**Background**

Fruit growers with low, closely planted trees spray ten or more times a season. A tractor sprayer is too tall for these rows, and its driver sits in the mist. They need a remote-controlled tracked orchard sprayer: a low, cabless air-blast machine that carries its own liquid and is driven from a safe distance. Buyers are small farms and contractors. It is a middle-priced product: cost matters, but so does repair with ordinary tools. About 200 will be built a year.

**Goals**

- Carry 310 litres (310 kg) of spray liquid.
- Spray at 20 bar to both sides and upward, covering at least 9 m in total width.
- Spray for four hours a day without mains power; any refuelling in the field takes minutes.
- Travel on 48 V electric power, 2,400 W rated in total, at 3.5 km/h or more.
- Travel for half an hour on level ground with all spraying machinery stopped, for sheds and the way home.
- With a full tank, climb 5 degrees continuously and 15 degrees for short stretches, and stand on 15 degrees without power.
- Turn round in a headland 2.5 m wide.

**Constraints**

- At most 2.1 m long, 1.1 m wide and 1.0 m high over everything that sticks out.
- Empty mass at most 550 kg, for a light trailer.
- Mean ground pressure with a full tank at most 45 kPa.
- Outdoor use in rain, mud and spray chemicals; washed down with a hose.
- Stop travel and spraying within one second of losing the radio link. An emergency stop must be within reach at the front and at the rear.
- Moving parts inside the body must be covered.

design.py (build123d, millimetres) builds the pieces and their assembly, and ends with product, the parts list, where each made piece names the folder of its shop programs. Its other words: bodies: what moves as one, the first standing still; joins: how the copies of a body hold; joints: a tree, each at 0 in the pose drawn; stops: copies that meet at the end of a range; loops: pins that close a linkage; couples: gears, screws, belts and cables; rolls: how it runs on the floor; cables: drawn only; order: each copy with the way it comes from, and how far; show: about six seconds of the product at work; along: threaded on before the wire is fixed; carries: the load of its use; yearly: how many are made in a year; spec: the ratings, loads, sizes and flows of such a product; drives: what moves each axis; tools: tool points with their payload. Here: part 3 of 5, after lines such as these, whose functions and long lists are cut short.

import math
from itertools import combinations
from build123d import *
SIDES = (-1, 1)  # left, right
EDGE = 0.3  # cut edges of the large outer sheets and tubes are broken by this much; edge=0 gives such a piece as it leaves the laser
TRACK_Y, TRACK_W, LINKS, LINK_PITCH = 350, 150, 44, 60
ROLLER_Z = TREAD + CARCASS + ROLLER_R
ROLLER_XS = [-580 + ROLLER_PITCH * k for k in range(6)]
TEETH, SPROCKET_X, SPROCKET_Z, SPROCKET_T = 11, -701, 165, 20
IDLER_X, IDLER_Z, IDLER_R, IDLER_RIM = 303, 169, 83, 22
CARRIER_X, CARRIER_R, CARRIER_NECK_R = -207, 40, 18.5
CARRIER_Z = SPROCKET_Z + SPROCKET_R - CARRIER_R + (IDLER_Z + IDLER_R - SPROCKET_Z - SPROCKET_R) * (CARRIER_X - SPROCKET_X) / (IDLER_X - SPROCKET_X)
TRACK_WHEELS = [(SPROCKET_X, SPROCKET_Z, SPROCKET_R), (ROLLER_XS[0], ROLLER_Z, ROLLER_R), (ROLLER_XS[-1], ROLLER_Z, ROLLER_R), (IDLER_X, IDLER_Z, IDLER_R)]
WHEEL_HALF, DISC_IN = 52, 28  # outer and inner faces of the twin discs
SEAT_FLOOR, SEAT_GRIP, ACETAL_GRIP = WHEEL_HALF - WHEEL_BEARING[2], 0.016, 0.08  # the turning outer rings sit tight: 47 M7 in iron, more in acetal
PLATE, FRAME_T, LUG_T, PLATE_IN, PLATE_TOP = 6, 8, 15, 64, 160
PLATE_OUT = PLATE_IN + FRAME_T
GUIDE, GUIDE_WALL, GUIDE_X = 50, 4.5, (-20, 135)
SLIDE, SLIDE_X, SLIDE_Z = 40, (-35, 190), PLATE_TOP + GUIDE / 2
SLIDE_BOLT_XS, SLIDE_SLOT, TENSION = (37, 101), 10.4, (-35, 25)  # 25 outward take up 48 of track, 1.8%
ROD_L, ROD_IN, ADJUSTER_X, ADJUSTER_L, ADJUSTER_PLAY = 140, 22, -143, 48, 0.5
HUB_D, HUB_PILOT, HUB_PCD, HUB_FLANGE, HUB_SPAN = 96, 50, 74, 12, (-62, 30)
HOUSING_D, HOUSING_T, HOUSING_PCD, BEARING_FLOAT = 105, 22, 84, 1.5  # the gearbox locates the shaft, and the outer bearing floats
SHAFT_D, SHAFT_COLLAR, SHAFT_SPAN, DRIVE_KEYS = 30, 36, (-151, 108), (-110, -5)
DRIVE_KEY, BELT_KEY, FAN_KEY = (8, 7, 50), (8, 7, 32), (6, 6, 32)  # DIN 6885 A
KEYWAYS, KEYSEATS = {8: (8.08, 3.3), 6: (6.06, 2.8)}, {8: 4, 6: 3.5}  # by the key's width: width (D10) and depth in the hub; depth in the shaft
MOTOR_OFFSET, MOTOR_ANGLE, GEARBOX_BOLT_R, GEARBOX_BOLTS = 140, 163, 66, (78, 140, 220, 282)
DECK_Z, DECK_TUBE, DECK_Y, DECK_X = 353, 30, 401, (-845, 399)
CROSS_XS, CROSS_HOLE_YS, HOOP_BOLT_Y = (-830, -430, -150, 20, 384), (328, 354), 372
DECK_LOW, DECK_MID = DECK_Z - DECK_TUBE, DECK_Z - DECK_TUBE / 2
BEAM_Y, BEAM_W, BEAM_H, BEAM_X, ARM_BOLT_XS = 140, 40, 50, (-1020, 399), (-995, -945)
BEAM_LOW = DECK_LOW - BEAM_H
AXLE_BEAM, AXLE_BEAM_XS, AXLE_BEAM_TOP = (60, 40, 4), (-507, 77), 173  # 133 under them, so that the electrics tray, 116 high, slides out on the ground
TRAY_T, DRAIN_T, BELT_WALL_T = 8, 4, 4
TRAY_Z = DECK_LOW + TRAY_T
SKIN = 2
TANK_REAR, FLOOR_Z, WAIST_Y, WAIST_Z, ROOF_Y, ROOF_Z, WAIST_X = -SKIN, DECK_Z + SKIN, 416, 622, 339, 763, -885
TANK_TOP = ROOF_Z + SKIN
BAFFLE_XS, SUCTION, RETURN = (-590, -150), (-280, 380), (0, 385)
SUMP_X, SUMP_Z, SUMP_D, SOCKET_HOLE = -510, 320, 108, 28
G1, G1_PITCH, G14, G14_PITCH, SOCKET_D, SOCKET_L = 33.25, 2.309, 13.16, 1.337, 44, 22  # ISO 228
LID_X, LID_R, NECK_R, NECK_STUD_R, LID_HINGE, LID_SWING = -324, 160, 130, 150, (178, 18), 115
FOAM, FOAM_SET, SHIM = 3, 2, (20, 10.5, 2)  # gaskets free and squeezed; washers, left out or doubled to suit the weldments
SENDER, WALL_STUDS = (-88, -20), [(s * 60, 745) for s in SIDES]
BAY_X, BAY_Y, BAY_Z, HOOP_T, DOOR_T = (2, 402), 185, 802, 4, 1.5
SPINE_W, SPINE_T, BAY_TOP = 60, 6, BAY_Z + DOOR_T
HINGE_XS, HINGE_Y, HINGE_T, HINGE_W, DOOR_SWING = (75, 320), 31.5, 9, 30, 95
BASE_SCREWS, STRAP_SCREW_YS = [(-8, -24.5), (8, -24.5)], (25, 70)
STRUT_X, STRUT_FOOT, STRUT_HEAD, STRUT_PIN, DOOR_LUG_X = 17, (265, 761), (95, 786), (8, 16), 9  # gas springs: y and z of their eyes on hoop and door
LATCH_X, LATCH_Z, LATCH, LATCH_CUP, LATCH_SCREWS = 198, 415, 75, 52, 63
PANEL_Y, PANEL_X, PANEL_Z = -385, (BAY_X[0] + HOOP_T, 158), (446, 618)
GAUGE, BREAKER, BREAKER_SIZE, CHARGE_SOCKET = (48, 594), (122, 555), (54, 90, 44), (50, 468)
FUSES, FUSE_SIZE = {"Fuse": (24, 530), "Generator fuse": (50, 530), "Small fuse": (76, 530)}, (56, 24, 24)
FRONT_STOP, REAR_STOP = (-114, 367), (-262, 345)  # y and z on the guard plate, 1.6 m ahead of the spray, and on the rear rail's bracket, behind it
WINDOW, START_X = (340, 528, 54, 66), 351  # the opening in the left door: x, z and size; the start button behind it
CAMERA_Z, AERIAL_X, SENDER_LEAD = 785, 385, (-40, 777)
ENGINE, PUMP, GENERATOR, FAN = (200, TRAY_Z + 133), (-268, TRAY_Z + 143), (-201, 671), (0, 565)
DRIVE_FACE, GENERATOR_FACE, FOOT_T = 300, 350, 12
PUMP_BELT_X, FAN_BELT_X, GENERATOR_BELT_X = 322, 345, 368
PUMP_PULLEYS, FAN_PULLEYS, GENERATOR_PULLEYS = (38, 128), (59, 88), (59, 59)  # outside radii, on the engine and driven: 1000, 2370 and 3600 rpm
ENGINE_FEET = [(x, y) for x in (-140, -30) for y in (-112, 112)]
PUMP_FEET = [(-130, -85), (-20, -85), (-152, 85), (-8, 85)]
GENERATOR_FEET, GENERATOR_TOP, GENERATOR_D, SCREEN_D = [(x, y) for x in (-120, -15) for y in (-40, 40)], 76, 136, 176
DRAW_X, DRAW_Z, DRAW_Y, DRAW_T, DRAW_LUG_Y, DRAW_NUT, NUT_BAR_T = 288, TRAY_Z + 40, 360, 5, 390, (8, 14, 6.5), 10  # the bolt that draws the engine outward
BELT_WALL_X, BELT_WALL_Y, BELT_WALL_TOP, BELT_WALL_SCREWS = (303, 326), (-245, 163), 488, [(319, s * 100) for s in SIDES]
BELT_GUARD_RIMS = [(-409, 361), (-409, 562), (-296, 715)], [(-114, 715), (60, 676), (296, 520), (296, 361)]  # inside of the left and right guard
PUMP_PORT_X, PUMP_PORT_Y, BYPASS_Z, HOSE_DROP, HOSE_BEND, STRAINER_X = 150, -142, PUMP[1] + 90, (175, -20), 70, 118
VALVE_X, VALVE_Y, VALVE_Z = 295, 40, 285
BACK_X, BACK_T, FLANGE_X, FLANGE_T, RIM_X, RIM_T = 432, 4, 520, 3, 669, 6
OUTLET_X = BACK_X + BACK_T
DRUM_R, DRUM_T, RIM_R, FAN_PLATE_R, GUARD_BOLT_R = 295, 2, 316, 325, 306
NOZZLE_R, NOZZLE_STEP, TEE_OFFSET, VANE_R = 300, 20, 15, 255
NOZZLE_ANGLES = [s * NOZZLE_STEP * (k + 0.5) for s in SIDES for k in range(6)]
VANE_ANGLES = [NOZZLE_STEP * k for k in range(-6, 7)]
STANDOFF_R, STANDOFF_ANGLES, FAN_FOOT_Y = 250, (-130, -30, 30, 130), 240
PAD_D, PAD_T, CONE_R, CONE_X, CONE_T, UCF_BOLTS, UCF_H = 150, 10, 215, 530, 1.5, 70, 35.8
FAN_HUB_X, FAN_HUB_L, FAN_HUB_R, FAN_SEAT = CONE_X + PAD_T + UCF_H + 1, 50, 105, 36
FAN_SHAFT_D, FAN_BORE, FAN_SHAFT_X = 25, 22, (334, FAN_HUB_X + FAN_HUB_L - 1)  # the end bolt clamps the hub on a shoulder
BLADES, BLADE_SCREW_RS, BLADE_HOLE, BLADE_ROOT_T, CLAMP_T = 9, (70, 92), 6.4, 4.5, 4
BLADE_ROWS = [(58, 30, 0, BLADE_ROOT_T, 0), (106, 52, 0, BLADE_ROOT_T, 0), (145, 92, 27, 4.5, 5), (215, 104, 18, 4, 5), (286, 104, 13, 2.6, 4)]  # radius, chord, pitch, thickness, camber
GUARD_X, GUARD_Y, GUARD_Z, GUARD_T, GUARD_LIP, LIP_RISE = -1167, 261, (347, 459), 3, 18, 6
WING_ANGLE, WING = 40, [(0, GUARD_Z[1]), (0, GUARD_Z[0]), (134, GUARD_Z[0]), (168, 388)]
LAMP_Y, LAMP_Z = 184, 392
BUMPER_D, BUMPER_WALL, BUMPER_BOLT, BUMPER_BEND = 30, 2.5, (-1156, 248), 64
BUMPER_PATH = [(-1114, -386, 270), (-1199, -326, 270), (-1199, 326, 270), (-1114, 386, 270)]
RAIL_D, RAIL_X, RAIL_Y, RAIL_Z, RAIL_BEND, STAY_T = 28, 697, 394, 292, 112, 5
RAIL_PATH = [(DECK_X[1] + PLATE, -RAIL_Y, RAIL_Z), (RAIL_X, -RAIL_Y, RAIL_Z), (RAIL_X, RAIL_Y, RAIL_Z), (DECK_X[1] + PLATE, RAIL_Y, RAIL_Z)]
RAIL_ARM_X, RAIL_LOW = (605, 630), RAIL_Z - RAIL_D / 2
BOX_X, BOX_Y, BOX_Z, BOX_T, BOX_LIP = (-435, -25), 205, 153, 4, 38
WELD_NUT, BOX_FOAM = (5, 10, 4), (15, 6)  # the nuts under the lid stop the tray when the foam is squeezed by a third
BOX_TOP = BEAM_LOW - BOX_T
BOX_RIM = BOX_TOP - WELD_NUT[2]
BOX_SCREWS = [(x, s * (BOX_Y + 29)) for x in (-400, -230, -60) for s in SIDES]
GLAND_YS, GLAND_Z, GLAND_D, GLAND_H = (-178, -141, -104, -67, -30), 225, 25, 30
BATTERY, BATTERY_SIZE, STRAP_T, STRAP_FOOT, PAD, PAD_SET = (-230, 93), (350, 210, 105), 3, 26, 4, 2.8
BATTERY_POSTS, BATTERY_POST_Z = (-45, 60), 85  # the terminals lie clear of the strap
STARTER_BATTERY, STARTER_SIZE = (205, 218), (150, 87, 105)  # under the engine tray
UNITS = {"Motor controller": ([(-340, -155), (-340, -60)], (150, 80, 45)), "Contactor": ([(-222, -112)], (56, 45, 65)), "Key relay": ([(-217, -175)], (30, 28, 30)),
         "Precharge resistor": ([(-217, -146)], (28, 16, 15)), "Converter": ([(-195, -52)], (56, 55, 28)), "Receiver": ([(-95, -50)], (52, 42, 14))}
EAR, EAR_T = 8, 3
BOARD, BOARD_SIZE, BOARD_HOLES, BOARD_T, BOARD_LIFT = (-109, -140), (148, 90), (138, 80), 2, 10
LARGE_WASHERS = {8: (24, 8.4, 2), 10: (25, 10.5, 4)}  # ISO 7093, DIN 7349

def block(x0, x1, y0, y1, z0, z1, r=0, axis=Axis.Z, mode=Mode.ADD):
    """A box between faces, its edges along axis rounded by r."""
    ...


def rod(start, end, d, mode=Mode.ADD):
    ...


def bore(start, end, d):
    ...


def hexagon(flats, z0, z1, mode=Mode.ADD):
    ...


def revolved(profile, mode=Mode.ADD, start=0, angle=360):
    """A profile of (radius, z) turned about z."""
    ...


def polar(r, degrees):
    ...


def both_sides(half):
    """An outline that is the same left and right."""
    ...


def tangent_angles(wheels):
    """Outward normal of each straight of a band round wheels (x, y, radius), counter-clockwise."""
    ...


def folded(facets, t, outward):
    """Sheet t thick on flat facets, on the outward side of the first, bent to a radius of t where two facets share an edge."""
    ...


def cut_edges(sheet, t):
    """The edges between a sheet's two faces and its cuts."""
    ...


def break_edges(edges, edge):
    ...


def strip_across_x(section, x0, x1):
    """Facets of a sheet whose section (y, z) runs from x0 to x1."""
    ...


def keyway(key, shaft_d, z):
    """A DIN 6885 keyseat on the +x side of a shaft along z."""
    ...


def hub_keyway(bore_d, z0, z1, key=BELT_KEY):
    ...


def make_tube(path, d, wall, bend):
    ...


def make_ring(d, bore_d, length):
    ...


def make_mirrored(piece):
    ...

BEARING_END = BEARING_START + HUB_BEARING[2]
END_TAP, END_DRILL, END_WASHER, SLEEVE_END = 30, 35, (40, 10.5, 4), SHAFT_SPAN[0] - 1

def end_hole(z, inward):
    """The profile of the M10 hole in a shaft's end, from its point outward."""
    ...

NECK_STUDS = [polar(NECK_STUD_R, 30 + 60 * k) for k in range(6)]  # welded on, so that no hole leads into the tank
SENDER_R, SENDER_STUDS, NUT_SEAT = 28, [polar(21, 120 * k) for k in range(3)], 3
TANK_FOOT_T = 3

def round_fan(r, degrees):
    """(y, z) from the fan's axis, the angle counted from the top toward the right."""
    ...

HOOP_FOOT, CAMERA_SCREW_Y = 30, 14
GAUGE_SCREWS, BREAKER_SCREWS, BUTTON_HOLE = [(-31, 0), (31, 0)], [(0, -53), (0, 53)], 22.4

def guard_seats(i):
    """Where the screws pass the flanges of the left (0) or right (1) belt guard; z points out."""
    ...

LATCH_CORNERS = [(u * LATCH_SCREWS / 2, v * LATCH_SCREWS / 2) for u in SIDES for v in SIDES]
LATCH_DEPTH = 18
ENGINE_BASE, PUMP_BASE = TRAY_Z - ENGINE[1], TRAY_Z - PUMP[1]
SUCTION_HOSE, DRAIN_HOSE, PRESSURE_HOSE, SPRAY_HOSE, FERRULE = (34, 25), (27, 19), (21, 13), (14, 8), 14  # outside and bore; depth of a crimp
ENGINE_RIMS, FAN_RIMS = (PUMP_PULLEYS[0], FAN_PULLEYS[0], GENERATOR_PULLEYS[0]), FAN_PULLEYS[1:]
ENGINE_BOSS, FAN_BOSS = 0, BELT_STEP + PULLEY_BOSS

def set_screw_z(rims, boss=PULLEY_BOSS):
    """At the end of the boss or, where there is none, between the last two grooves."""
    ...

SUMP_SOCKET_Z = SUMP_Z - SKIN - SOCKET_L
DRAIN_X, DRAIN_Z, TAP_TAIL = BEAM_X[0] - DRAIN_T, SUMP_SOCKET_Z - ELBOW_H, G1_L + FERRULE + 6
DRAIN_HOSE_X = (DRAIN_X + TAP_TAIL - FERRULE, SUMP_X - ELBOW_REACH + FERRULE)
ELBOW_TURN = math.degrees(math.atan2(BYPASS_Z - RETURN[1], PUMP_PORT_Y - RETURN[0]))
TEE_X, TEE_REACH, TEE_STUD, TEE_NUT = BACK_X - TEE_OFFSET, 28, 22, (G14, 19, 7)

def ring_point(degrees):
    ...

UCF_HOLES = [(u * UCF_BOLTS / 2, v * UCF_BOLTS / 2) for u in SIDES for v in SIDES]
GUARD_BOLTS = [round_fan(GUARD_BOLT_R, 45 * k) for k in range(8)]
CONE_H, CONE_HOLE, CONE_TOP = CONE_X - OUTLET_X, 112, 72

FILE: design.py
CONE_SLOPE = math.atan2(CONE_H - CONE_T, CONE_R - CONE_TOP)


def make_cone():
    """z = 0 at its small end, which lies on the rear bearing pad."""
    with BuildPart() as cone:
        lift, knee = (CONE_T * math.sin(CONE_SLOPE), CONE_T * math.cos(CONE_SLOPE)), CONE_TOP + CONE_T * math.tan(CONE_SLOPE / 2)
        revolved([(CONE_HOLE / 2, 0), (knee, 0), (CONE_R + lift[0], CONE_H - lift[1]), (CONE_R, CONE_H), (CONE_TOP, CONE_T), (CONE_HOLE / 2, CONE_T)])
    return cone.part


def make_bearing_pad():
    with BuildPart() as pad:
        add(make_ring(PAD_D, 44, PAD_T))
        with Locations(UCF_HOLES):
            Cylinder(5, 30, mode=Mode.SUBTRACT)
    return pad.part


STANDOFF_D, STANDOFF_L = 25, BACK_X - BAY_X[1]


def make_fan_standoff():
    return make_ring(STANDOFF_D, 10, STANDOFF_L)


COLLAR_T, COLLAR_L, FAN_COLLAR_R, GENERATOR_COLLAR_R = 2, STANDOFF_L - 2, FAN_PULLEYS[1] + 10, 50  # round the rear hoop's openings behind two pulleys


def make_fan_collar():
    return make_ring(2 * (FAN_COLLAR_R + COLLAR_T), 2 * FAN_COLLAR_R, COLLAR_L)


def make_generator_collar():
    return make_ring(2 * (GENERATOR_COLLAR_R + COLLAR_T), 2 * GENERATOR_COLLAR_R, COLLAR_L)


def make_fan_foot():
    x, low = FLANGE_X + FLANGE_T, RAIL_LOW
    top = FAN[1] - math.sqrt((DRUM_R + DRUM_T) ** 2 - (FAN_FOOT_Y - PLATE / 2) ** 2) - 0.2
    with BuildPart() as foot:
        with BuildSketch():
            Polygon((x, low), (RIM_X, low), (RIM_X, top), (RIM_X - 20, top), (RIM_X - 20, low + 18), (x, low + 18), align=None)
        extrude(amount=PLATE / 2, both=True)
    return foot.part


def make_flange_bearing():
    """Housing and outer ring of a UCF205."""
    with BuildPart() as housing:
        block(-47.5, 47.5, -47.5, 47.5, 0, 14, 12.5)
        revolved([(0, 14), (33.5, 14), (31, 27), (0, 27)])
        rod((0, 0, 21), (0, 41, 21), 6)
        bore((0, 0, 0), (0, 0, 30), UCF_RIM + 0.1)
        with Locations(UCF_HOLES):
            Cylinder(6, 28, mode=Mode.SUBTRACT)
    return housing.part


UCF_RIM, GRUB_ANGLES = 33.7, (0, 120)


def grub(r, angle):
    return *polar(r, angle), UCF_H - 5


def make_flange_bearing_ring():
    with BuildPart() as ring:
        add(Pos(0, 0, UCF_H - 34.1) * make_ring(UCF_RIM, FAN_SHAFT_D, 34.1))
        for angle in GRUB_ANGLES:
            bore(grub(0, angle), grub(UCF_RIM, angle), 6)
    return ring.part


FAN_SHAFT_R, FAN_SHAFT_L = FAN_SHAFT_D / 2 - 0.01, FAN_SHAFT_X[1] - FAN_SHAFT_X[0]
FAN_KEYS = (FAN_BELT_X + 29 - FAN_SHAFT_X[0], FAN_SHAFT_L - 24)
FAN_SHAFT_END = [(FAN_BORE / 2 - 1, FAN_SHAFT_L), (FAN_BORE / 2 - 0.01, FAN_SHAFT_L - 1), (FAN_BORE / 2 - 0.01, FAN_HUB_X - FAN_SHAFT_X[0]), (FAN_SHAFT_R, FAN_HUB_X - FAN_SHAFT_X[0])]


def make_fan_shaft():
    with BuildPart() as shaft:
        r, end = FAN_SHAFT_R, FAN_SHAFT_L
        revolved([(0, 0), (r - 1, 0), (r, 1), *FAN_SHAFT_END[::-1], *end_hole(end, -1)[::-1]])
        keyway(BELT_KEY, FAN_SHAFT_D, FAN_KEYS[0])
        keyway(FAN_KEY, FAN_BORE, FAN_KEYS[1])
    return shaft.part


BLADE_SCREWS = [polar(r, 360 / BLADES * k) for k in range(BLADES) for r in BLADE_SCREW_RS]
FAN_HUB_BOSS, FAN_HUB_FLANGE = 27, 12
FAN_HUB_PROFILE = [(FAN_HUB_BOSS, 0), (FAN_HUB_BOSS, FAN_SEAT - FAN_HUB_FLANGE), (FAN_HUB_R, FAN_SEAT - FAN_HUB_FLANGE), (FAN_HUB_R, FAN_SEAT), (FAN_HUB_BOSS, FAN_SEAT),
                   (FAN_HUB_BOSS, FAN_HUB_L - 1), (FAN_HUB_BOSS - 1, FAN_HUB_L)]


def make_fan_hub():
    with BuildPart() as hub:
        revolved([*FAN_HUB_PROFILE, (FAN_BORE / 2, FAN_HUB_L), (FAN_BORE / 2, 0)])
        hub_keyway(FAN_BORE, 0, FAN_HUB_L, FAN_KEY)
        with Locations(BLADE_SCREWS):
            Cylinder(3, 100, mode=Mode.SUBTRACT)
    return hub.part


def make_clamp_disc():
    with BuildPart() as disc:
        add(make_ring(2 * FAN_HUB_R, 2 * FAN_HUB_BOSS + 0.5, CLAMP_T))
        with Locations(BLADE_SCREWS):
            Cylinder(3.3, 20, mode=Mode.SUBTRACT)
    return disc.part


def blade_section(radius, chord, pitch, thickness, camber):
    """Corners and edges of a section: the pressure face, and the back with its drafted edges."""
    y, z = polar(chord / 2, pitch)
    edge = thickness if camber == 0 else 2
    a, b = Vector(radius, -y, -z), Vector(radius, y, z)
    c, d = b + Vector(0, -0.3, edge), a + Vector(0, 0.3, edge)
    bow = lambda p, q, rise: Edge.make_three_point_arc(p, (p + q) / 2 + Vector(0, *polar(rise, pitch + 90)), q) if camber else Edge.make_line(p, q)
    return a, b, bow(a, b, camber), [Edge.make_line(b, c), bow(c, d, camber + thickness - edge), Edge.make_line(d, a)]

def make_blade():
    with BuildPart() as blade:
        sections = [blade_section(*row) for row in BLADE_ROWS]
        add(Solid.make_loft([Wire([face, *back]) for _, _, face, back in sections], ruled=True))
        for r in BLADE_SCREW_RS:
            bore((r, 0, 0), (r, 0, BLADE_ROOT_T), BLADE_HOLE)
    return blade.part


WIRE_GUARD_T = 3


def make_wire_guard():
    with BuildPart() as guard:
        add(make_ring(2 * RIM_R, 2 * DRUM_R, WIRE_GUARD_T))
        rod((0, 0, 0), (0, 0, WIRE_GUARD_T), 100)
        with Locations((0, 0, WIRE_GUARD_T / 2)):
            with PolarLocations((DRUM_R + 50) / 2, 8, start_angle=22.5):
                Box(DRUM_R - 40, 6, WIRE_GUARD_T)
        add([Pos(0, 0, WIRE_GUARD_T + 1) * Solid.make_torus(r, 1.5) for r in range(59, DRUM_R, 11)])
        with Locations(GUARD_BOLTS):
            Cylinder(3.3, 20, mode=Mode.SUBTRACT)
    return guard.part


DRUM_LUG_R, DRUM_LUG_IN, DRUM_LUG_ANGLES = DRUM_R - 11, DRUM_R - 20, [22.5 + 45 * k for k in range(8)]
DRUM_GUARD_SCREWS = [polar(DRUM_LUG_R, a) for a in DRUM_LUG_ANGLES]


def make_drum_lug():
    with BuildPart() as lug:
        revolved([(DRUM_LUG_IN, 0), (DRUM_R, 0), (DRUM_R, PAD_T), (DRUM_LUG_IN, PAD_T)], start=-2.5, angle=5)
        bore((DRUM_LUG_R, 0, 0), (DRUM_LUG_R, 0, PAD_T), 5)
    return lug.part


def make_drum_guard():
    """It closes the drum between vanes and blades; its wires stand 8 mm apart. It goes in after the fan's mounting bolts."""
    with BuildPart() as guard:
        add(make_ring(PAD_D, PAD_D - 20, WIRE_GUARD_T))
        add(make_ring(2 * DRUM_R - 4, 2 * DRUM_LUG_IN, WIRE_GUARD_T))
        with Locations((0, 0, WIRE_GUARD_T / 2)):
            with PolarLocations(180, 8, start_angle=22.5):
                Box(220, 6, WIRE_GUARD_T)
        add([Pos(0, 0, WIRE_GUARD_T + 1) * Solid.make_torus(r, 1.5) for r in range(84, DRUM_LUG_IN, 11)])
        with Locations(DRUM_GUARD_SCREWS):
            Cylinder(2.75, 20, mode=Mode.SUBTRACT)
    return guard.part


# ---------------------------------------------------------------- guard, bumper and rear rail

def make_guard_plate(edge=EDGE):
    low, high = GUARD_Z
    with BuildPart() as plate:
        face = [(GUARD_X, -GUARD_Y, low), (GUARD_X, GUARD_Y, low), (GUARD_X, GUARD_Y, high), (GUARD_X, -GUARD_Y, high)]
        lip = [face[3], face[2], *((GUARD_X + GUARD_LIP, s * (GUARD_Y - 12), high + LIP_RISE) for s in (1, -1))]
        folded([face, lip], GUARD_T, (-1, 0, 0))
        with BuildSketch(Plane.YZ.offset(GUARD_X)):
            with Locations(FRONT_STOP):
                Circle(BUTTON_HOLE / 2)
            for k in range(-2, 3):
                with Locations((38 * k, sum(GUARD_Z) / 2 + (6 if k % 2 else -6))):
                    RegularPolygon(26, 3, rotation=-90 if k % 2 else 90)
            with Locations([(s * LAMP_Y, LAMP_Z + z) for s in SIDES for z in (0, -26)]):
                Circle(4.5)
        extrude(amount=-GUARD_T, mode=Mode.SUBTRACT)
        break_edges([e for e in cut_edges(plate.part, GUARD_T) if e.length > 4 * GUARD_T], edge)  # all but the fold's two ends
    return plate.part


WING_HOLES = [(32, 420, 13, 100), (60, 414, 13, -110), (85, 400, 13, 100), (114, 391, 12, -110), (144, 384, 8, 100), (24, 366, 12, 100), (90, 365, 11, 100), (121, 363, 9, -110)]  # along, z, size, turn


def make_wing():
    along = Vector(polar(1, WING_ANGLE))
    plane = Plane((GUARD_X, GUARD_Y, 0), x_dir=along, z_dir=along.cross(Vector(0, 0, 1)))
    face = [plane.from_local_coords(p) for p in WING]
    edge = (face[3] - face[0]).normalized()
    lean = plane.z_dir.cross(edge) * LIP_RISE + plane.z_dir * GUARD_LIP
    with BuildPart() as wing:
        folded([face, [face[0], face[3], face[3] + lean, face[0] + lean + edge * 14]], GUARD_T, -plane.z_dir)
        with BuildSketch(plane):
            for u, z, size, turn in WING_HOLES:
                with Locations((u, z)):
                    RegularPolygon(size, 3, rotation=turn)
            with Locations((48, 382)):
                SlotOverall(54, 4, rotation=-32)
        extrude(amount=-GUARD_T, mode=Mode.SUBTRACT)
    return wing.part


def make_left_wing():
    return make_mirrored(make_wing())


def make_guard_arm():
    rear = ARM_BOLT_XS[1] + 18
    with BuildPart() as arm:
        with BuildSketch():
            Polygon((rear, BEAM_LOW), (rear, DECK_LOW), (-1100, DECK_LOW), (GUARD_X + 32, GUARD_Z[0] + 10), (GUARD_X + 22, GUARD_Z[1] - 20), (GUARD_X, GUARD_Z[1] - 20), (GUARD_X, 290),
                    (-1176, 262), (-1173, 230), (-1114, 234), (-1110, BEAM_LOW), (-1046, BEAM_LOW), (-1040, 222), (-1014, 222), (-1006, BEAM_LOW), align=None)
            with Locations([(x, BEAM_LOW + BEAM_H / 2) for x in ARM_BOLT_XS]):
                Circle(5.5, mode=Mode.SUBTRACT)
            with Locations(BUMPER_BOLT):
                Circle(6.5, mode=Mode.SUBTRACT)
        extrude(amount=PLATE / 2, both=True)
    return arm.part


def make_bumper():
    return make_tube(BUMPER_PATH, BUMPER_D, BUMPER_WALL, BUMPER_BEND)


def make_tube_plug():
    with BuildPart() as plug:
        revolved([(0, 2), (BUMPER_D / 2 - 2, 2), (BUMPER_D / 2, 0), (BUMPER_D / 2 - BUMPER_WALL + 0.04, 0), (BUMPER_D / 2 - BUMPER_WALL + 0.04, -12), (BUMPER_D / 2 - 5, -12), (BUMPER_D / 2 - 5, 0), (0, 0)])
    return plug.part


def make_bumper_tab():
    x, _, z = BUMPER_PATH[1]
    with BuildPart() as tab:
        with BuildSketch():
            Polygon((x + 2, z - 22), (x + 22, z - 40), (x + 62, z - 42), (x + 86, z - 36), (x + 62, z - 6), (x + 2, z + 22), align=None)
            with Locations((x, z)):
                Circle(BUMPER_D / 2 + 0.1, mode=Mode.SUBTRACT)
            with Locations(BUMPER_BOLT):
                Circle(6.5, mode=Mode.SUBTRACT)
        extrude(amount=PLATE / 2, both=True)
    return tab.part


def make_lamp():
    """Work lamp with two lenses and a stud; z points forward."""
    with BuildPart() as lamp:
        block(-34, 34, -38, 38, 0, 16, 8)
        for v in SIDES:
            block(-29, 29, v * 3, v * 34, 16, 23, 5)
        rod((0, 0, 0), (0, 0, -16), 8)
    return lamp.part


def make_rear_rail():
    return make_tube(RAIL_PATH, RAIL_D, 2, RAIL_BEND)


def make_rail_arm():
    """A flat under each corner of the rear rail, on which a foot of the fan stands."""
    with BuildPart() as arm:
        block(*RAIL_ARM_X, FAN_FOOT_Y - 15, RAIL_Y, -PLATE / 2, PLATE / 2, 4)
    return arm.part


def make_rail_plate():
    with BuildPart() as plate:
        with BuildSketch():
            Polygon((CROSS_HOLE_YS[0] - 16, DECK_LOW), (RAIL_Y - 10, RAIL_Z - 10), (RAIL_Y + 17, RAIL_Z), (RAIL_Y + 17, DECK_Z - 1), (CROSS_HOLE_YS[0] - 16, DECK_Z - 1), align=None)
            with Locations((RAIL_Y, RAIL_Z)):
                Circle(17)
            with Locations([(y, DECK_MID) for y in CROSS_HOLE_YS]):
                Circle(4.5, mode=Mode.SUBTRACT)
        extrude(amount=PLATE / 2, both=True)
    return plate.part


def make_stay():
    drop = FAN[1] + GUARD_BOLTS[3][1] - RAIL_Z
    with BuildPart() as stay:
        with BuildSketch():
            with Locations((0, -drop / 2)):
                SlotCenterToCenter(drop, 22, rotation=90)
            SlotCenterToCenter(4, 7.5, rotation=90, mode=Mode.SUBTRACT)
        extrude(amount=STAY_T)
    return stay.part


def make_stop_bracket():
    """It stands on the rail's front, so that the rail shields the button's head."""
    drop = REAR_STOP[1] - RAIL_Z
    with BuildPart() as bracket:
        with BuildSketch():
            with Locations((0, -drop / 2)):
                SlotCenterToCenter(drop, 40, rotation=90)
            Circle(BUTTON_HOLE / 2, mode=Mode.SUBTRACT)
        extrude(amount=STAY_T)
    return bracket.part


# ---------------------------------------------------------------- electrics

def eared(centre, length, reach=EAR):
    return [(centre[0] + s * (length / 2 + reach), centre[1]) for s in SIDES]


UNIT_SCREWS = [p for centres, size in UNITS.values() for c in centres for p in eared(c, size[0])]
STRAP_SCREWS, STARTER_SCREWS = (eared(centre, size[0], STRAP_FOOT - 9) for centre, size in ((BATTERY, BATTERY_SIZE), (STARTER_BATTERY, STARTER_SIZE)))
BOARD_POSTS = [(BOARD[0] + u * BOARD_HOLES[0] / 2, BOARD[1] + v * BOARD_HOLES[1] / 2) for u in SIDES for v in SIDES]


def make_box_lid():
    with BuildPart() as lid:
        block(BOX_X[0] - 10, BOX_X[1] + 10, -BOX_Y - BOX_LIP - 3, BOX_Y + BOX_LIP + 3, 0, BOX_T, 5)
        with Locations(BOX_SCREWS):
            Cylinder(3.5, 20, mode=Mode.SUBTRACT)
    return lid.part


def make_box_gasket():
    """It runs inside the screws, on the tray's flanges and end walls."""
    with BuildPart() as gasket:
        for grow, mode in ((BOX_FOAM[0] / 2, Mode.ADD), (-BOX_FOAM[0] / 2, Mode.SUBTRACT)):
            block(BOX_X[0] - BOX_T / 2 - grow, BOX_X[1] + BOX_T / 2 + grow, -BOX_Y - 14 - grow, BOX_Y + 14 + grow, -BOX_FOAM[1], 0, mode=mode)
    return gasket.part


def make_electrics_tray(edge=EDGE):
    section = both_sides([(BOX_Y + BOX_LIP, BOX_RIM), (BOX_Y, BOX_RIM), (BOX_Y, BOX_Z)])
    with BuildPart() as tray:
        folded(strip_across_x(section, *BOX_X), BOX_T, (0, 0, -1))
        break_edges(cut_edges(tray.part, BOX_T), edge)
        for holes, d, z in ((BOX_SCREWS, 7, BOX_RIM), (UNIT_SCREWS + STRAP_SCREWS, 4, BOX_Z), (BOARD_POSTS, 3, BOX_Z)):
            with Locations([(x, y, z) for x, y in holes]):
                Cylinder(d / 2, 4 * BOX_T, mode=Mode.SUBTRACT)
    return tray.part


def make_tray_end(edge=EDGE):
    with BuildPart() as end:
        with BuildSketch(Plane.YZ):
            Polygon(*both_sides([(BOX_Y + BOX_T, BOX_Z - BOX_T), (BOX_Y + BOX_T, BOX_RIM - 20), (BOX_Y + BOX_LIP, BOX_RIM - BOX_T), (BOX_Y + BOX_LIP, BOX_RIM)]), align=None)
            with Locations([(y, GLAND_Z) for y in GLAND_YS]):
                Circle(GLAND_D / 2 + 0.2, mode=Mode.SUBTRACT)
        extrude(amount=BOX_T / 2, both=True)
        break_edges([e for face in end.faces().filter_by(Axis.X) for e in face.outer_wire().edges()], edge)
    return end.part


def make_gland():  # its rubber insert, with a hole for each cable, isn't drawn
    with BuildPart() as gland:
        revolved([(0, -10), (GLAND_D / 2, -10), (GLAND_D / 2, 0), (12.9, 0), (12.9, 9), (14.4, 9), (14.4, 22), (11, GLAND_H), (0, GLAND_H)])
        hexagon(30, 0, 7)
        hexagon(30, 8, 19)
        bore((0, 0, -10), (0, 0, GLAND_H), 18)
    return gland.part


def make_breather():
    with BuildPart() as breather:
        revolved([(0, -10), (GLAND_D / 2, -10), (GLAND_D / 2, 11), (0, 12)])
        hexagon(30, 0, 7)
    return breather.part


def make_grommet(hole, bore_d, sheet):
    with BuildPart() as grommet:
        r = hole / 2
        revolved([(bore_d / 2, 2.5), (r + 2, 2.5), (r + 3, 0), (r, 0), (r, -sheet), (r + 0.8, -sheet), (r - 0.5, -sheet - 2.5), (bore_d / 2, -sheet - 2.5)])
    return grommet.part


def make_battery():
    length, width, height = BATTERY_SIZE
    with BuildPart() as battery:
        block(-length / 2, length / 2, -width / 2, width / 2, 0, height - 2, 8)
        block(-length / 2 + 4, length / 2 - 4, -width / 2 + 4, width / 2 - 4, height - 2, height, 6)
        for x in BATTERY_POSTS:
            rod((x, -width / 2, BATTERY_POST_Z), (x, -width / 2 - 10, BATTERY_POST_Z), 16)
    return battery.part


def make_starter_battery():
    length, width, height = STARTER_SIZE
    with BuildPart() as battery:
        block(-length / 2, length / 2, -width / 2, width / 2, -height, 0, 5)
        for s in SIDES:
            rod((length / 2 - 5, s * 33, -45), (length / 2 + 10, s * 33, -45), 12)
    return battery.part


def make_battery_pad():
    with BuildPart() as pad:
        block(-18, 18, -60, 60, -PAD, 0)
    return pad.part


def make_strap(size):
    """A cross of strip over a battery, with 0.5 of room on each side."""
    half, arm, height, w = size[0] / 2 + 0.5, size[1] / 2 + 0.5, size[2] + PAD_SET, 20
    quarter = [(arm, w), (w, w), (w, half)]
    top = [(x, y, height) for x, y in both_sides([(x, -y) for x, y in quarter[::-1]] + quarter)]
    legs = [facet for s in SIDES for facet in strip_across_x([(s * half, height), (s * half, 0), (s * (half + STRAP_FOOT), 0)], -w, w)]
    tabs = [[(s * arm, -w, height), (s * arm, w, height), (s * arm, w, height - 20), (s * arm, -w, height - 20)] for s in SIDES]
    with BuildPart() as strap:
        folded([top, *legs, *tabs], STRAP_T, (0, 0, 1))
        with Locations([(0, s * (size[0] / 2 + STRAP_FOOT - 9)) for s in SIDES]):
            Cylinder(2.5, 10, mode=Mode.SUBTRACT)
    return strap.part


def make_battery_strap():
    return make_strap(BATTERY_SIZE)


def make_starter_strap():
    return make_strap(STARTER_SIZE)


def make_unit(size, fins=0):
    """A cased electrical unit on two ears."""
    length, width, height = size
    with BuildPart() as unit:
        block(-length / 2, length / 2, -width / 2, width / 2, 0, height, 4)
        block(-length / 2 - EAR - 6, length / 2 + EAR + 6, -10, 10, 0, EAR_T, 4)
        if fins:
            with Locations((0, 0, height)):
                with GridLocations(0, width / (fins + 1), 1, fins):
                    Box(length, 5, 12, mode=Mode.SUBTRACT)
        with Locations(eared((0, 0), length)):
            Cylinder(2.25, 10, mode=Mode.SUBTRACT)
    return unit.part


def make_board_post():
    with BuildPart() as post:
        hexagon(5.5, 0, BOARD_LIFT)
        rod((0, 0, 0), (0, 0, -5), 3)
        bore((0, 0, BOARD_LIFT - 7), (0, 0, BOARD_LIFT), 3)
    return post.part


def make_control_board():
    with BuildPart() as board:
        with BuildSketch():
            Rectangle(*BOARD_SIZE)
            with GridLocations(*BOARD_HOLES, 2, 2):
                Circle(1.6, mode=Mode.SUBTRACT)
        extrude(amount=BOARD_T)
    return board.part


# ---------------------------------------------------------------- where the copies go

X, Y, Z = Vector(1, 0, 0), Vector(0, 1, 0), Vector(0, 0, 1)
HOME = [Location()]


def along(point, z, x=None):
    return Plane(point, x_dir=x, z_dir=z).location


def side_view(x, y, z):
    """A piece drawn in x and y stands in the product's x and z."""
    return along((x, y, z), -Y, X)


def rear_view(x, centre=(0, 0), turn=0):
    """A piece drawn in x and y stands in the product's y and z."""
    return along((x, *centre), X, (0, *polar(1, turn)))


def outboard(side, x, z, v, turn=0):
    """On a track's cross axis, v outboard of the track's middle."""
    u, w = polar(1, turn)
    return along((x, side * (TRACK_Y + v), z), Y * side, (u, 0, w))


def around(place, points, z=0, flip=False):
    return [place * Pos(u, v, z) * Rot(180 * flip, 0, 0) for u, v in points]


WHEELS = [(s, x, z) for s in SIDES for x, z in [*((x, ROLLER_Z) for x in ROLLER_XS), (CARRIER_X, CARRIER_Z), (IDLER_X, IDLER_Z)]]


def wheel_ends(v):
    return [along((x, s * TRACK_Y + e * v, z), Y * e) for s, x, z in WHEELS for e in SIDES]


DRIVES = [outboard(s, SPROCKET_X, SPROCKET_Z, 0, tangent_angles(TRACK_WHEELS)[-1]) for s in SIDES]
HOUSINGS = [outboard(s, SPROCKET_X, SPROCKET_Z, PLATE_OUT) for s in SIDES]
GEARMOTORS = [outboard(s, SPROCKET_X, SPROCKET_Z, -PLATE_OUT, MOTOR_ANGLE) for s in SIDES]
SLIDES = [Pos(0, s * TRACK_Y, SLIDE_Z) for s in SIDES]
HINGES = [Pos(x, s * HINGE_Y, BAY_TOP + HINGE_T) * Rot(0, 0, 90 - 90 * s) for s in SIDES for x in HINGE_XS]
LATCHES = [along((LATCH_X, s * (WAIST_Y + DOOR_T), LATCH_Z), Y * s, -Z) for s in SIDES]
LID, AT_SENDER, PANEL = Pos(LID_X, 0, TANK_TOP + FOAM_SET), Pos(*SENDER, TANK_TOP + FOAM_SET), side_view(0, PANEL_Y, 0)
ROOF_STUDS = around(LID, NECK_STUDS) + around(AT_SENDER, SENDER_STUDS)
BUTTONS = [(along((GUARD_X - GUARD_T, *FRONT_STOP), -X, Y), GUARD_T), (rear_view(RAIL_X - RAIL_D / 2, REAR_STOP), STAY_T),
           (side_view(START_X, BELT_GUARD_RIMS[0][0][0] - DOOR_T, WINDOW[1]), DOOR_T), (PANEL * Pos(*CHARGE_SOCKET), HOOP_T)]  # place, and thickness of the sheet
HOLDERS = {name: PANEL * Pos(*centre) * Rot(0, 0, 90) for name, centre in FUSES.items()}
STRUT_EYES = [[(s * y, z) for y, z in (STRUT_FOOT, STRUT_HEAD)] for s in SIDES]
STRUTS = [along((STRUT_X, *foot), Vector(0, *head) - Vector(0, *foot), X) for foot, head in STRUT_EYES]
GUARD_SEATS, DRAIN_TAP = [seat.location for i in (0, 1) for seat in guard_seats(i)], along((DRAIN_X, 0, DRAIN_Z), -X, Z)
AT_ENGINE, AT_PUMP, AT_GENERATOR = Pos(DRIVE_FACE, *ENGINE), Pos(DRIVE_FACE, *PUMP), Pos(GENERATOR_FACE, *GENERATOR)
PULLEYS = [rear_view(x, centre, 90) for x, centre in ((PUMP_BELT_X, ENGINE), (PUMP_BELT_X, PUMP), (GENERATOR_BELT_X, GENERATOR), (FAN_BELT_X, FAN))]
SET_SCREW_ZS = [set_screw_z(ENGINE_RIMS, ENGINE_BOSS), set_screw_z(PUMP_PULLEYS[1:]), set_screw_z(GENERATOR_PULLEYS[1:]), set_screw_z(FAN_RIMS, FAN_BOSS)]
SHAFT_ENDS = [(DRIVE_FACE, ENGINE, 80, 71, 52), (DRIVE_FACE, PUMP, 60, 48, 29), (GENERATOR_FACE, GENERATOR, 60, 44, 25)]  # face, centre, length inside and outside, key
SHAFTS = [rear_view(x, centre, 90) for x, centre, *_ in SHAFT_ENDS]
FAN_SHAFT, FAN_HUB = rear_view(FAN_SHAFT_X[0], FAN, 90), rear_view(FAN_HUB_X, FAN, 90)
SHAFT_CAPS = [*(at * along((0, 0, SLEEVE_END), -Z) for at in DRIVES), FAN_HUB * Pos(0, 0, FAN_HUB_L)]
FAN_BEARINGS = [rear_view(BACK_X, FAN) * Rot(0, 180, 0), rear_view(CONE_X + PAD_T, FAN)]
TEES = [rear_view(BACK_X, FAN, 90 - a) * Pos(NOZZLE_R, 0, 0) for a in NOZZLE_ANGLES]
LINK_ENDS = [(ring_point(a), ring_point(a + math.copysign(NOZZLE_STEP, a))) for k, a in enumerate(NOZZLE_ANGLES) if k % 6 < 5]
PLUG_ENDS = [(ring_point(a), ring_point(-a)) for a in NOZZLE_ANGLES[::6]]
CAMERA = along((BAY_X[0], 0, CAMERA_Z), -X, Y)
LAMPS = [along((GUARD_X - GUARD_T, s * LAMP_Y, LAMP_Z), -X, Y) for s in SIDES]
ARM_Y, TANK_FEET = BEAM_Y + BEAM_W / 2, [(k, s * CROSS_HOLE_YS[0]) for k in (0, 2) for s in SIDES]
LYING_SLEEVES, UPRIGHT_SLEEVES = TANK_FEET + [(4, s * y) for s in SIDES for y in CROSS_HOLE_YS], [(k, s * HOOP_BOLT_Y) for k in (3, 4) for s in SIDES]  # cross member and y
STANDOFFS = [round_fan(STANDOFF_R, a) for a in STANDOFF_ANGLES]
BOX_FLOOR, BOX_END_XS = Pos(0, 0, BOX_Z), (BOX_X[0] - BOX_T / 2, BOX_X[1] + BOX_T / 2)
GLANDS = [along((x + s * BOX_T / 2, y, GLAND_Z), X * s, Z) for x, s in zip(BOX_END_XS, SIDES) for y in GLAND_YS]
STRAPS = [BOX_FLOOR * Pos(*BATTERY) * Rot(0, 0, 90), along((*STARTER_BATTERY, DECK_LOW), -Z, Y)]


def in_ferrule(a, b):
    return along(a + (b - a).normalized() * (TEE_REACH - FERRULE), b - a)


PLACES = {
    "Deck rail": [Pos(0, s * DECK_Y, DECK_MID) for s in SIDES],
    "Cross member": [Pos(x, 0, DECK_MID) for x in CROSS_XS],
    "Main beam": [Pos(0, s * BEAM_Y, BEAM_LOW + BEAM_H / 2) for s in SIDES],
    "Deck sleeve": [*(along((CROSS_XS[k] - DECK_TUBE / 2, y, DECK_MID), X) for k, y in LYING_SLEEVES), *(Pos(CROSS_XS[k], y, DECK_LOW) for k, y in UPRIGHT_SLEEVES)],
    "Beam sleeve": [along((x, s * (ARM_Y - BEAM_W), BEAM_LOW + BEAM_H / 2), Y * s) for s in SIDES for x in ARM_BOLT_XS],
    "Post": [Pos(x, s * BEAM_Y, AXLE_BEAM_TOP) for x in AXLE_BEAM_XS for s in SIDES],
    "Axle beam": [Pos(x, 0, AXLE_BEAM_TOP - AXLE_BEAM[1] / 2) for x in AXLE_BEAM_XS],
    "Engine tray": [Pos(0, 0, DECK_LOW)], "Drain plate": [rear_view(DRAIN_X)], "Draw lug": [side_view(DRAW_X, DRAW_LUG_Y + FRAME_T, DRAW_Z)],
    "Box lid": [Pos(0, 0, BOX_TOP)], "Box gasket": [Pos(0, 0, BOX_TOP)], "Weld nut": around(Pos(0, 0, BOX_TOP), BOX_SCREWS, 0, True),
    "Latch keeper": [Pos(LATCH_X, s * (WAIST_Y + DOOR_T - LATCH_DEPTH + 1.3), DECK_Z) for s in SIDES],
    "Outer plate": [side_view(0, s * (TRACK_Y + PLATE_IN + FRAME_T / 2), 0) for s in SIDES],
    "Inner plate": [side_view(0, s * (TRACK_Y - PLATE_IN - FRAME_T / 2), 0) for s in SIDES],
    "Top plate": [Pos(0, s * TRACK_Y, PLATE_TOP) for s in SIDES],
    "Guide": SLIDES,
    "Adjuster lug": [at * Pos(x, 0, 0) for at in SLIDES for x in (ADJUSTER_X - LUG_T - ADJUSTER_PLAY, ADJUSTER_X + ADJUSTER_L + ADJUSTER_PLAY)],
    "Slide": SLIDES,
    "Fork back": [Pos(0, s * TRACK_Y, 0) for s in SIDES],
    "Fork leg": [side_view(0, s * TRACK_Y + e * (PLATE_IN + FRAME_T / 2), 0) for s in SIDES for e in SIDES],
    "Fork rib": [side_view(IDLER_X - 58, s * TRACK_Y + e * (PLATE_OUT + PLATE / 2), IDLER_Z + 10) for s in SIDES for e in SIDES],
    "Adjuster rod": [at * along((SLIDE_X[0] + ROD_IN, 0, 0), X) for at in SLIDES],
    "Rod nut": [at * along((SLIDE_X[0], 0, 0), -X) for at in SLIDES],
    "Adjuster nut": [at * along((ADJUSTER_X, 0, 0), X) for at in SLIDES],
    "Slide bolt": [outboard(s, x, SLIDE_Z, -GUIDE / 2) * Rot(180, 0, 0) for s in SIDES for x in SLIDE_BOLT_XS],
    "Slide nut": [outboard(s, x, SLIDE_Z, GUIDE / 2) for s in SIDES for x in SLIDE_BOLT_XS],
    "Roller": [outboard(s, x, ROLLER_Z, 0) for s in SIDES for x in ROLLER_XS],
    "Carrier roller": [outboard(s, CARRIER_X, CARRIER_Z, 0) for s in SIDES],
    "Idler": [outboard(s, IDLER_X, IDLER_Z, 0) for s in SIDES],
    "Axle": [outboard(s, x, z, 0) for s, x, z in WHEELS],
    "Wheel bearing outer ring": wheel_ends(SEAT_FLOOR),
    "Wheel bearing inner ring": wheel_ends(SEAT_FLOOR),
    "Spacer": wheel_ends(WHEEL_HALF),
    "Axle nut": wheel_ends(PLATE_OUT),
    "Track": [side_view(0, s * TRACK_Y, 0) for s in SIDES],
    "Sprocket": DRIVES, "Sprocket hub": DRIVES, "Drive shaft": DRIVES, "Gearmotor output": DRIVES,
    "Sprocket bolt, thread lock": [p for at in DRIVES for p in around(at, [polar(HUB_PCD / 2, 30 + 60 * k) for k in range(6)], -SPROCKET_T / 2, True)],
    "Drive key": [at * Pos(SHAFT_D / 2 - KEYSEATS[DRIVE_KEY[0]], 0, z) for at in DRIVES for z in DRIVE_KEYS],
    "Hub housing": HOUSINGS, **dict.fromkeys(("Hub bearing outer ring", "Hub bearing inner ring"), [at * Pos(0, 0, BEARING_FLOAT) for at in HOUSINGS]),
    "Hub bolt, thread lock": [p for at in HOUSINGS for p in around(at, [polar(HOUSING_PCD / 2, 60 * k) for k in range(6)], HOUSING_T)],
    "Shaft nut, thread lock": [at * Pos(0, 0, BEARING_END) for at in DRIVES],
    "Gearmotor": GEARMOTORS,
    "Gearmotor screw, thread lock": [p for at in GEARMOTORS for p in around(at, [polar(GEARBOX_BOLT_R, a) for a in GEARBOX_BOLTS], -10, True)],

    "Tank floor": HOME, "Tank roof": HOME, "Tank wall": HOME, "Left tank side": HOME, "Right tank side": HOME,
    "Left tank cheek": HOME, "Right tank cheek": HOME, "Left tank shoulder": HOME, "Right tank shoulder": HOME,
    "Baffle": [Pos(x, 0, 0) for x in BAFFLE_XS],
    "Tank foot": [Pos(CROSS_XS[k] + DECK_TUBE / 2 + SHIM[2], y, DECK_MID) for k, y in TANK_FEET],
    "Shim": [*(along((CROSS_XS[k] + DECK_TUBE / 2, y, DECK_MID), X) for k, y in TANK_FEET), *around(rear_view(0), WALL_STUDS)],
    "Wall stud": around(rear_view(0), WALL_STUDS), "Wall nut": around(rear_view(BAY_X[0] + HOOP_T), WALL_STUDS, LARGE_WASHERS[8][2]),
    "Large washer": around(rear_view(BAY_X[0] + HOOP_T), WALL_STUDS) + around(AT_GENERATOR, GENERATOR_FEET, GENERATOR_TOP + HOOP_T),
    "Tank bolt": [along((CROSS_XS[k] - DECK_TUBE / 2, y, DECK_MID), -X) for k, y in TANK_FEET],
    "Tank nut": [along((CROSS_XS[k] + DECK_TUBE / 2 + SHIM[2] + TANK_FOOT_T, y, DECK_MID), X) for k, y in TANK_FEET],
    "Tank socket": [rear_view(0, SUCTION), rear_view(0, RETURN), along((SUMP_X, 0, SUMP_Z - SKIN), -Z)],
    "Air duct": HOME, "Duct end": HOME, "Pick-up pipe": HOME, "Sump": [Pos(SUMP_X, 0, SUMP_Z)], "Sump floor": [Pos(SUMP_X, 0, SUMP_Z - SKIN)],
    "Drain elbow": [along((SUMP_X, 0, SUMP_SOCKET_Z), -Z, -X)], "Drain hose": [along((DRAIN_HOSE_X[0], 0, DRAIN_Z), X)],
    "Drain tap": [DRAIN_TAP], "Tap nut": [DRAIN_TAP * along((0, 0, -DRAIN_T), -Z)],
    "Lid neck": [LID], "Lid": [LID], "Lid arm": [LID], "Filling basket": [LID], "Lid seal": [LID * Pos(0, 0, 8)],
    "Lid pin": [LID * along((LID_HINGE[0], 35, LID_HINGE[1]), -Y)],
    "Level sender": [AT_SENDER], "Neck gasket": [Pos(LID_X, 0, TANK_TOP)], "Sender gasket": [Pos(*SENDER, TANK_TOP)],
    "Roof stud": [at * Pos(0, 0, -FOAM_SET) for at in ROOF_STUDS], "Roof nut, thread lock": [at * Pos(0, 0, NUT_SEAT) for at in ROOF_STUDS],

    "Front hoop": HOME, "Rear hoop": HOME, "Spine": [Pos(0, 0, BAY_TOP)], "Panel": [PANEL], "Left door": HOME, "Right door": HOME,
    "Hoop bolt": [Pos(x, s * HOOP_BOLT_Y, DECK_Z + HOOP_T) for x in CROSS_XS[3:] for s in SIDES],
    "Hoop nut": [along((x, s * HOOP_BOLT_Y, DECK_LOW), -Z) for x in CROSS_XS[3:] for s in SIDES],
    "Hinge base": HINGES, "Hinge strap": HINGES,
    "Gas spring": STRUTS, "Gas spring rod": STRUTS, "Door lug": [along((DOOR_LUG_X + HOOP_T / 2, 0, 0), X * s, Y * s) for s in SIDES],
    "Strut screw, thread lock": [rear_view(x + HOOP_T, eye) for eyes in STRUT_EYES for x, eye in zip((BAY_X[0], DOOR_LUG_X), eyes)],

    "Hinge screw, thread lock": [p for at in HINGES for p in around(at, BASE_SCREWS, -4)],
    "Strap screw, thread lock": [p for at in HINGES for p in around(at, [(0, y) for y in STRAP_SCREW_YS], -HINGE_T - DOOR_T, True)],
    "Latch cup": LATCHES, "Latch handle": LATCHES, "Latch cam": LATCHES,
    "Latch screw, thread lock": [p for at in LATCHES for p in around(at, LATCH_CORNERS, -DOOR_T, True)],
    "Cam washer": [at * along((0, 0, -LATCH_DEPTH - 4), -Z) for at in LATCHES],
    "Cam screw, thread lock": [at * along((0, 0, -LATCH_DEPTH - 5), -Z) for at in LATCHES],
    "Camera": [CAMERA],
    "Camera screw, thread lock": around(CAMERA, [(s * CAMERA_SCREW_Y, 0) for s in SIDES], -HOOP_T, True),
    "Aerial": [Pos(AERIAL_X, 0, BAY_TOP)],
    "Battery gauge": [PANEL * Pos(*GAUGE)], "Breaker": [PANEL * Pos(*BREAKER)],
    "Panel screw, nylon patch": around(PANEL * Pos(*GAUGE), GAUGE_SCREWS, 3) + around(PANEL * Pos(*BREAKER), BREAKER_SCREWS, 3)
                                + [p for at in HOLDERS.values() for p in around(at, eared((0, 0), FUSE_SIZE[0]), EAR_T)],
    **{name: [at] for name, at in HOLDERS.items()},
    "Emergency stop button": [at for at, _ in BUTTONS[:2]], "Start button": [BUTTONS[2][0]], "Charging socket": [BUTTONS[3][0]],
    "Button nut": [at * along((0, 0, -sheet), -Z) for at, sheet in BUTTONS],
    "Generator bridge": HOME, "Belt wall": HOME, "Left belt guard": HOME, "Right belt guard": HOME, "Guard lug": GUARD_SEATS,
    "Belt guard screw, thread lock": around(Pos(0, 0, TRAY_Z), BELT_WALL_SCREWS, BELT_WALL_T) + [at * Pos(0, 0, DOOR_T) for at in GUARD_SEATS],

    "Engine": [AT_ENGINE], "Pump": [AT_PUMP], "Generator": [AT_GENERATOR],
    "Crankshaft": SHAFTS[:1], "Pump shaft": SHAFTS[1:2], "Generator shaft": SHAFTS[2:],
    "Bar bolt, thread lock": around(AT_ENGINE, ENGINE_FEET[::2], ENGINE_BASE - TRAY_T - LARGE_WASHERS[10][2], True),
    "Engine washer": around(AT_ENGINE, ENGINE_FEET[::2], ENGINE_BASE - TRAY_T, True), "Nut bar": [AT_ENGINE * Pos(0, 0, ENGINE_BASE + FOOT_T)],
    "Engine bolt": around(AT_ENGINE, ENGINE_FEET[1::2], ENGINE_BASE - TRAY_T, True),
    "Engine nut": around(AT_ENGINE, ENGINE_FEET[1::2], ENGINE_BASE + FOOT_T + DRAW_T),
    "Draw plate": HOME, "Draw nut": [side_view(DRAW_X, DRAW_Y - DRAW_T, DRAW_Z)], "Draw bolt": [along((DRAW_X, DRAW_LUG_Y + FRAME_T, DRAW_Z), Y, X)],
    "Pump bolt": around(AT_PUMP, PUMP_FEET, PUMP_BASE - TRAY_T, True),
    "Pump nut": around(AT_PUMP, PUMP_FEET, PUMP_BASE + FOOT_T),
    "Generator bolt, thread lock": around(AT_GENERATOR, GENERATOR_FEET, GENERATOR_TOP + HOOP_T + LARGE_WASHERS[8][2]),
    "Engine pulley": PULLEYS[:1], "Pump pulley": PULLEYS[1:2], "Generator pulley": PULLEYS[2:3], "Fan pulley": PULLEYS[3:],
    "Pulley key": [at * Pos(FAN_SHAFT_D / 2 - KEYSEATS[BELT_KEY[0]], 0, z) for at, z in [*((at, end[4]) for at, end in zip(SHAFTS, SHAFT_ENDS)), (FAN_SHAFT, FAN_KEYS[0])]],
    "Fan key": [FAN_SHAFT * Pos(FAN_BORE / 2 - KEYSEATS[FAN_KEY[0]], 0, FAN_KEYS[1])],
    "Set screw, thread lock": [at * along((FAN_SHAFT_D / 2 + 13, 0, z), X) for at, z in zip(PULLEYS, SET_SCREW_ZS)],
    "Pump belt": [rear_view(PUMP_BELT_X)], "Fan belt": [rear_view(FAN_BELT_X)], "Generator belt": [rear_view(GENERATOR_BELT_X)],
    "Ball valve": [rear_view(SOCKET_L, SUCTION, 90)], "Strainer": [Pos(STRAINER_X, *SUCTION)], "Agitator": [rear_view(SOCKET_L, RETURN, ELBOW_TURN)],
    "Section valves": [Pos(VALVE_X, 0, VALVE_Z)],
    "Valve screw, thread lock": [Pos(VALVE_X, s * VALVE_Y / 2, TRAY_Z) for s in SIDES],
    "Suction hose": HOME, "Pressure hose": HOME, "Left feed hose": HOME, "Right feed hose": HOME, "Return hose": HOME,

    "Back plate": [rear_view(BACK_X, FAN)], "Outlet flange": [rear_view(FLANGE_X, FAN)], "Drum": [rear_view(FLANGE_X + FLANGE_T, FAN)],
    "Rim": [rear_view(RIM_X, FAN)], "Outlet blank": [rear_view(OUTLET_X, FAN)], "Cone": [along((CONE_X, *FAN), -X, Y)],
    "Vane": [rear_view(OUTLET_X, FAN, 90 - a) for a in VANE_ANGLES],
    "Bearing pad": [rear_view(x, FAN) for x in (OUTLET_X, CONE_X)],
    "Fan standoff": around(rear_view(BAY_X[1], FAN), STANDOFFS),
    "Fan collar": [rear_view(BACK_X - COLLAR_L, FAN)], "Generator collar": [rear_view(BACK_X - COLLAR_L, GENERATOR)],
    "Fan foot": [side_view(0, s * FAN_FOOT_Y, 0) for s in SIDES],
    "Fan mounting bolt, thread lock": around(rear_view(OUTLET_X, FAN), STANDOFFS),
    "Fan bearing": FAN_BEARINGS, "Fan bearing ring": FAN_BEARINGS,
    "Grub screw": [at * along(grub(FAN_SHAFT_R + 6, a), (*polar(1, a), 0)) for at in FAN_BEARINGS for a in GRUB_ANGLES],
    "Fan bearing bolt, thread lock": [p for at in FAN_BEARINGS for p in around(at, UCF_HOLES, 14)],
    "Fan shaft": [FAN_SHAFT], "Fan hub": [FAN_HUB],
    "Fan blade": [FAN_HUB * Pos(0, 0, FAN_SEAT) * Rot(0, 0, 360 / BLADES * k) for k in range(BLADES)],
    "Clamp disc": [FAN_HUB * Pos(0, 0, FAN_SEAT + BLADE_ROOT_T)],
    "Blade screw, thread lock": around(FAN_HUB, BLADE_SCREWS, FAN_SEAT + BLADE_ROOT_T + CLAMP_T),
    "End washer": SHAFT_CAPS, "End bolt, thread lock": [at * Pos(0, 0, END_WASHER[2]) for at in SHAFT_CAPS],
    "Drum lug": [rear_view(CONE_X, FAN, a) for a in DRUM_LUG_ANGLES], "Drum guard": [rear_view(CONE_X + PAD_T, FAN)],
    "Drum guard screw, thread lock": around(rear_view(CONE_X + PAD_T, FAN), DRUM_GUARD_SCREWS, WIRE_GUARD_T),
    "Wire guard": [rear_view(RIM_X + RIM_T, FAN)],
    "Wire guard screw, thread lock": around(rear_view(RIM_X + RIM_T, FAN), [p for k, p in enumerate(GUARD_BOLTS) if k not in (3, 5)], WIRE_GUARD_T),
    "Tee": TEES, **dict.fromkeys(("Tee nut", "Nozzle"), [at * Pos(0, 0, BACK_T) for at in TEES]), "Nozzle washer": [at * Pos(0, 0, TEE_STUD) for at in TEES],
    "Link hose": [in_ferrule(a, b) for a, b in LINK_ENDS], "End plug": [in_ferrule(a, b) for a, b in PLUG_ENDS],

    "Guard plate": HOME, "Left wing": HOME, "Right wing": HOME, "Bumper": HOME, "Rear rail": HOME, "Lamp": LAMPS,
    "Lamp nut": [at * along((0, 0, -GUARD_T), -Z) for at in LAMPS],
    "Guard arm": [side_view(0, s * (ARM_Y + PLATE / 2), 0) for s in SIDES],
    "Arm bolt": [along((x, s * (ARM_Y + PLATE), BEAM_LOW + BEAM_H / 2), Y * s) for s in SIDES for x in ARM_BOLT_XS],
    "Arm nut": [along((x, s * (ARM_Y - BEAM_W), BEAM_LOW + BEAM_H / 2), -Y * s) for s in SIDES for x in ARM_BOLT_XS],
    "Tube plug": [along(end, Vector(end) - Vector(bend)) for end, bend in (BUMPER_PATH[:2], BUMPER_PATH[:1:-1])],
    "Bumper tab": [side_view(0, s * (ARM_Y + 1.5 * PLATE), 0) for s in SIDES],
    "Bumper bolt": [along((BUMPER_BOLT[0], s * (ARM_Y + 2 * PLATE), BUMPER_BOLT[1]), Y * s) for s in SIDES],
    "Bumper nut": [along((BUMPER_BOLT[0], s * ARM_Y, BUMPER_BOLT[1]), -Y * s) for s in SIDES],
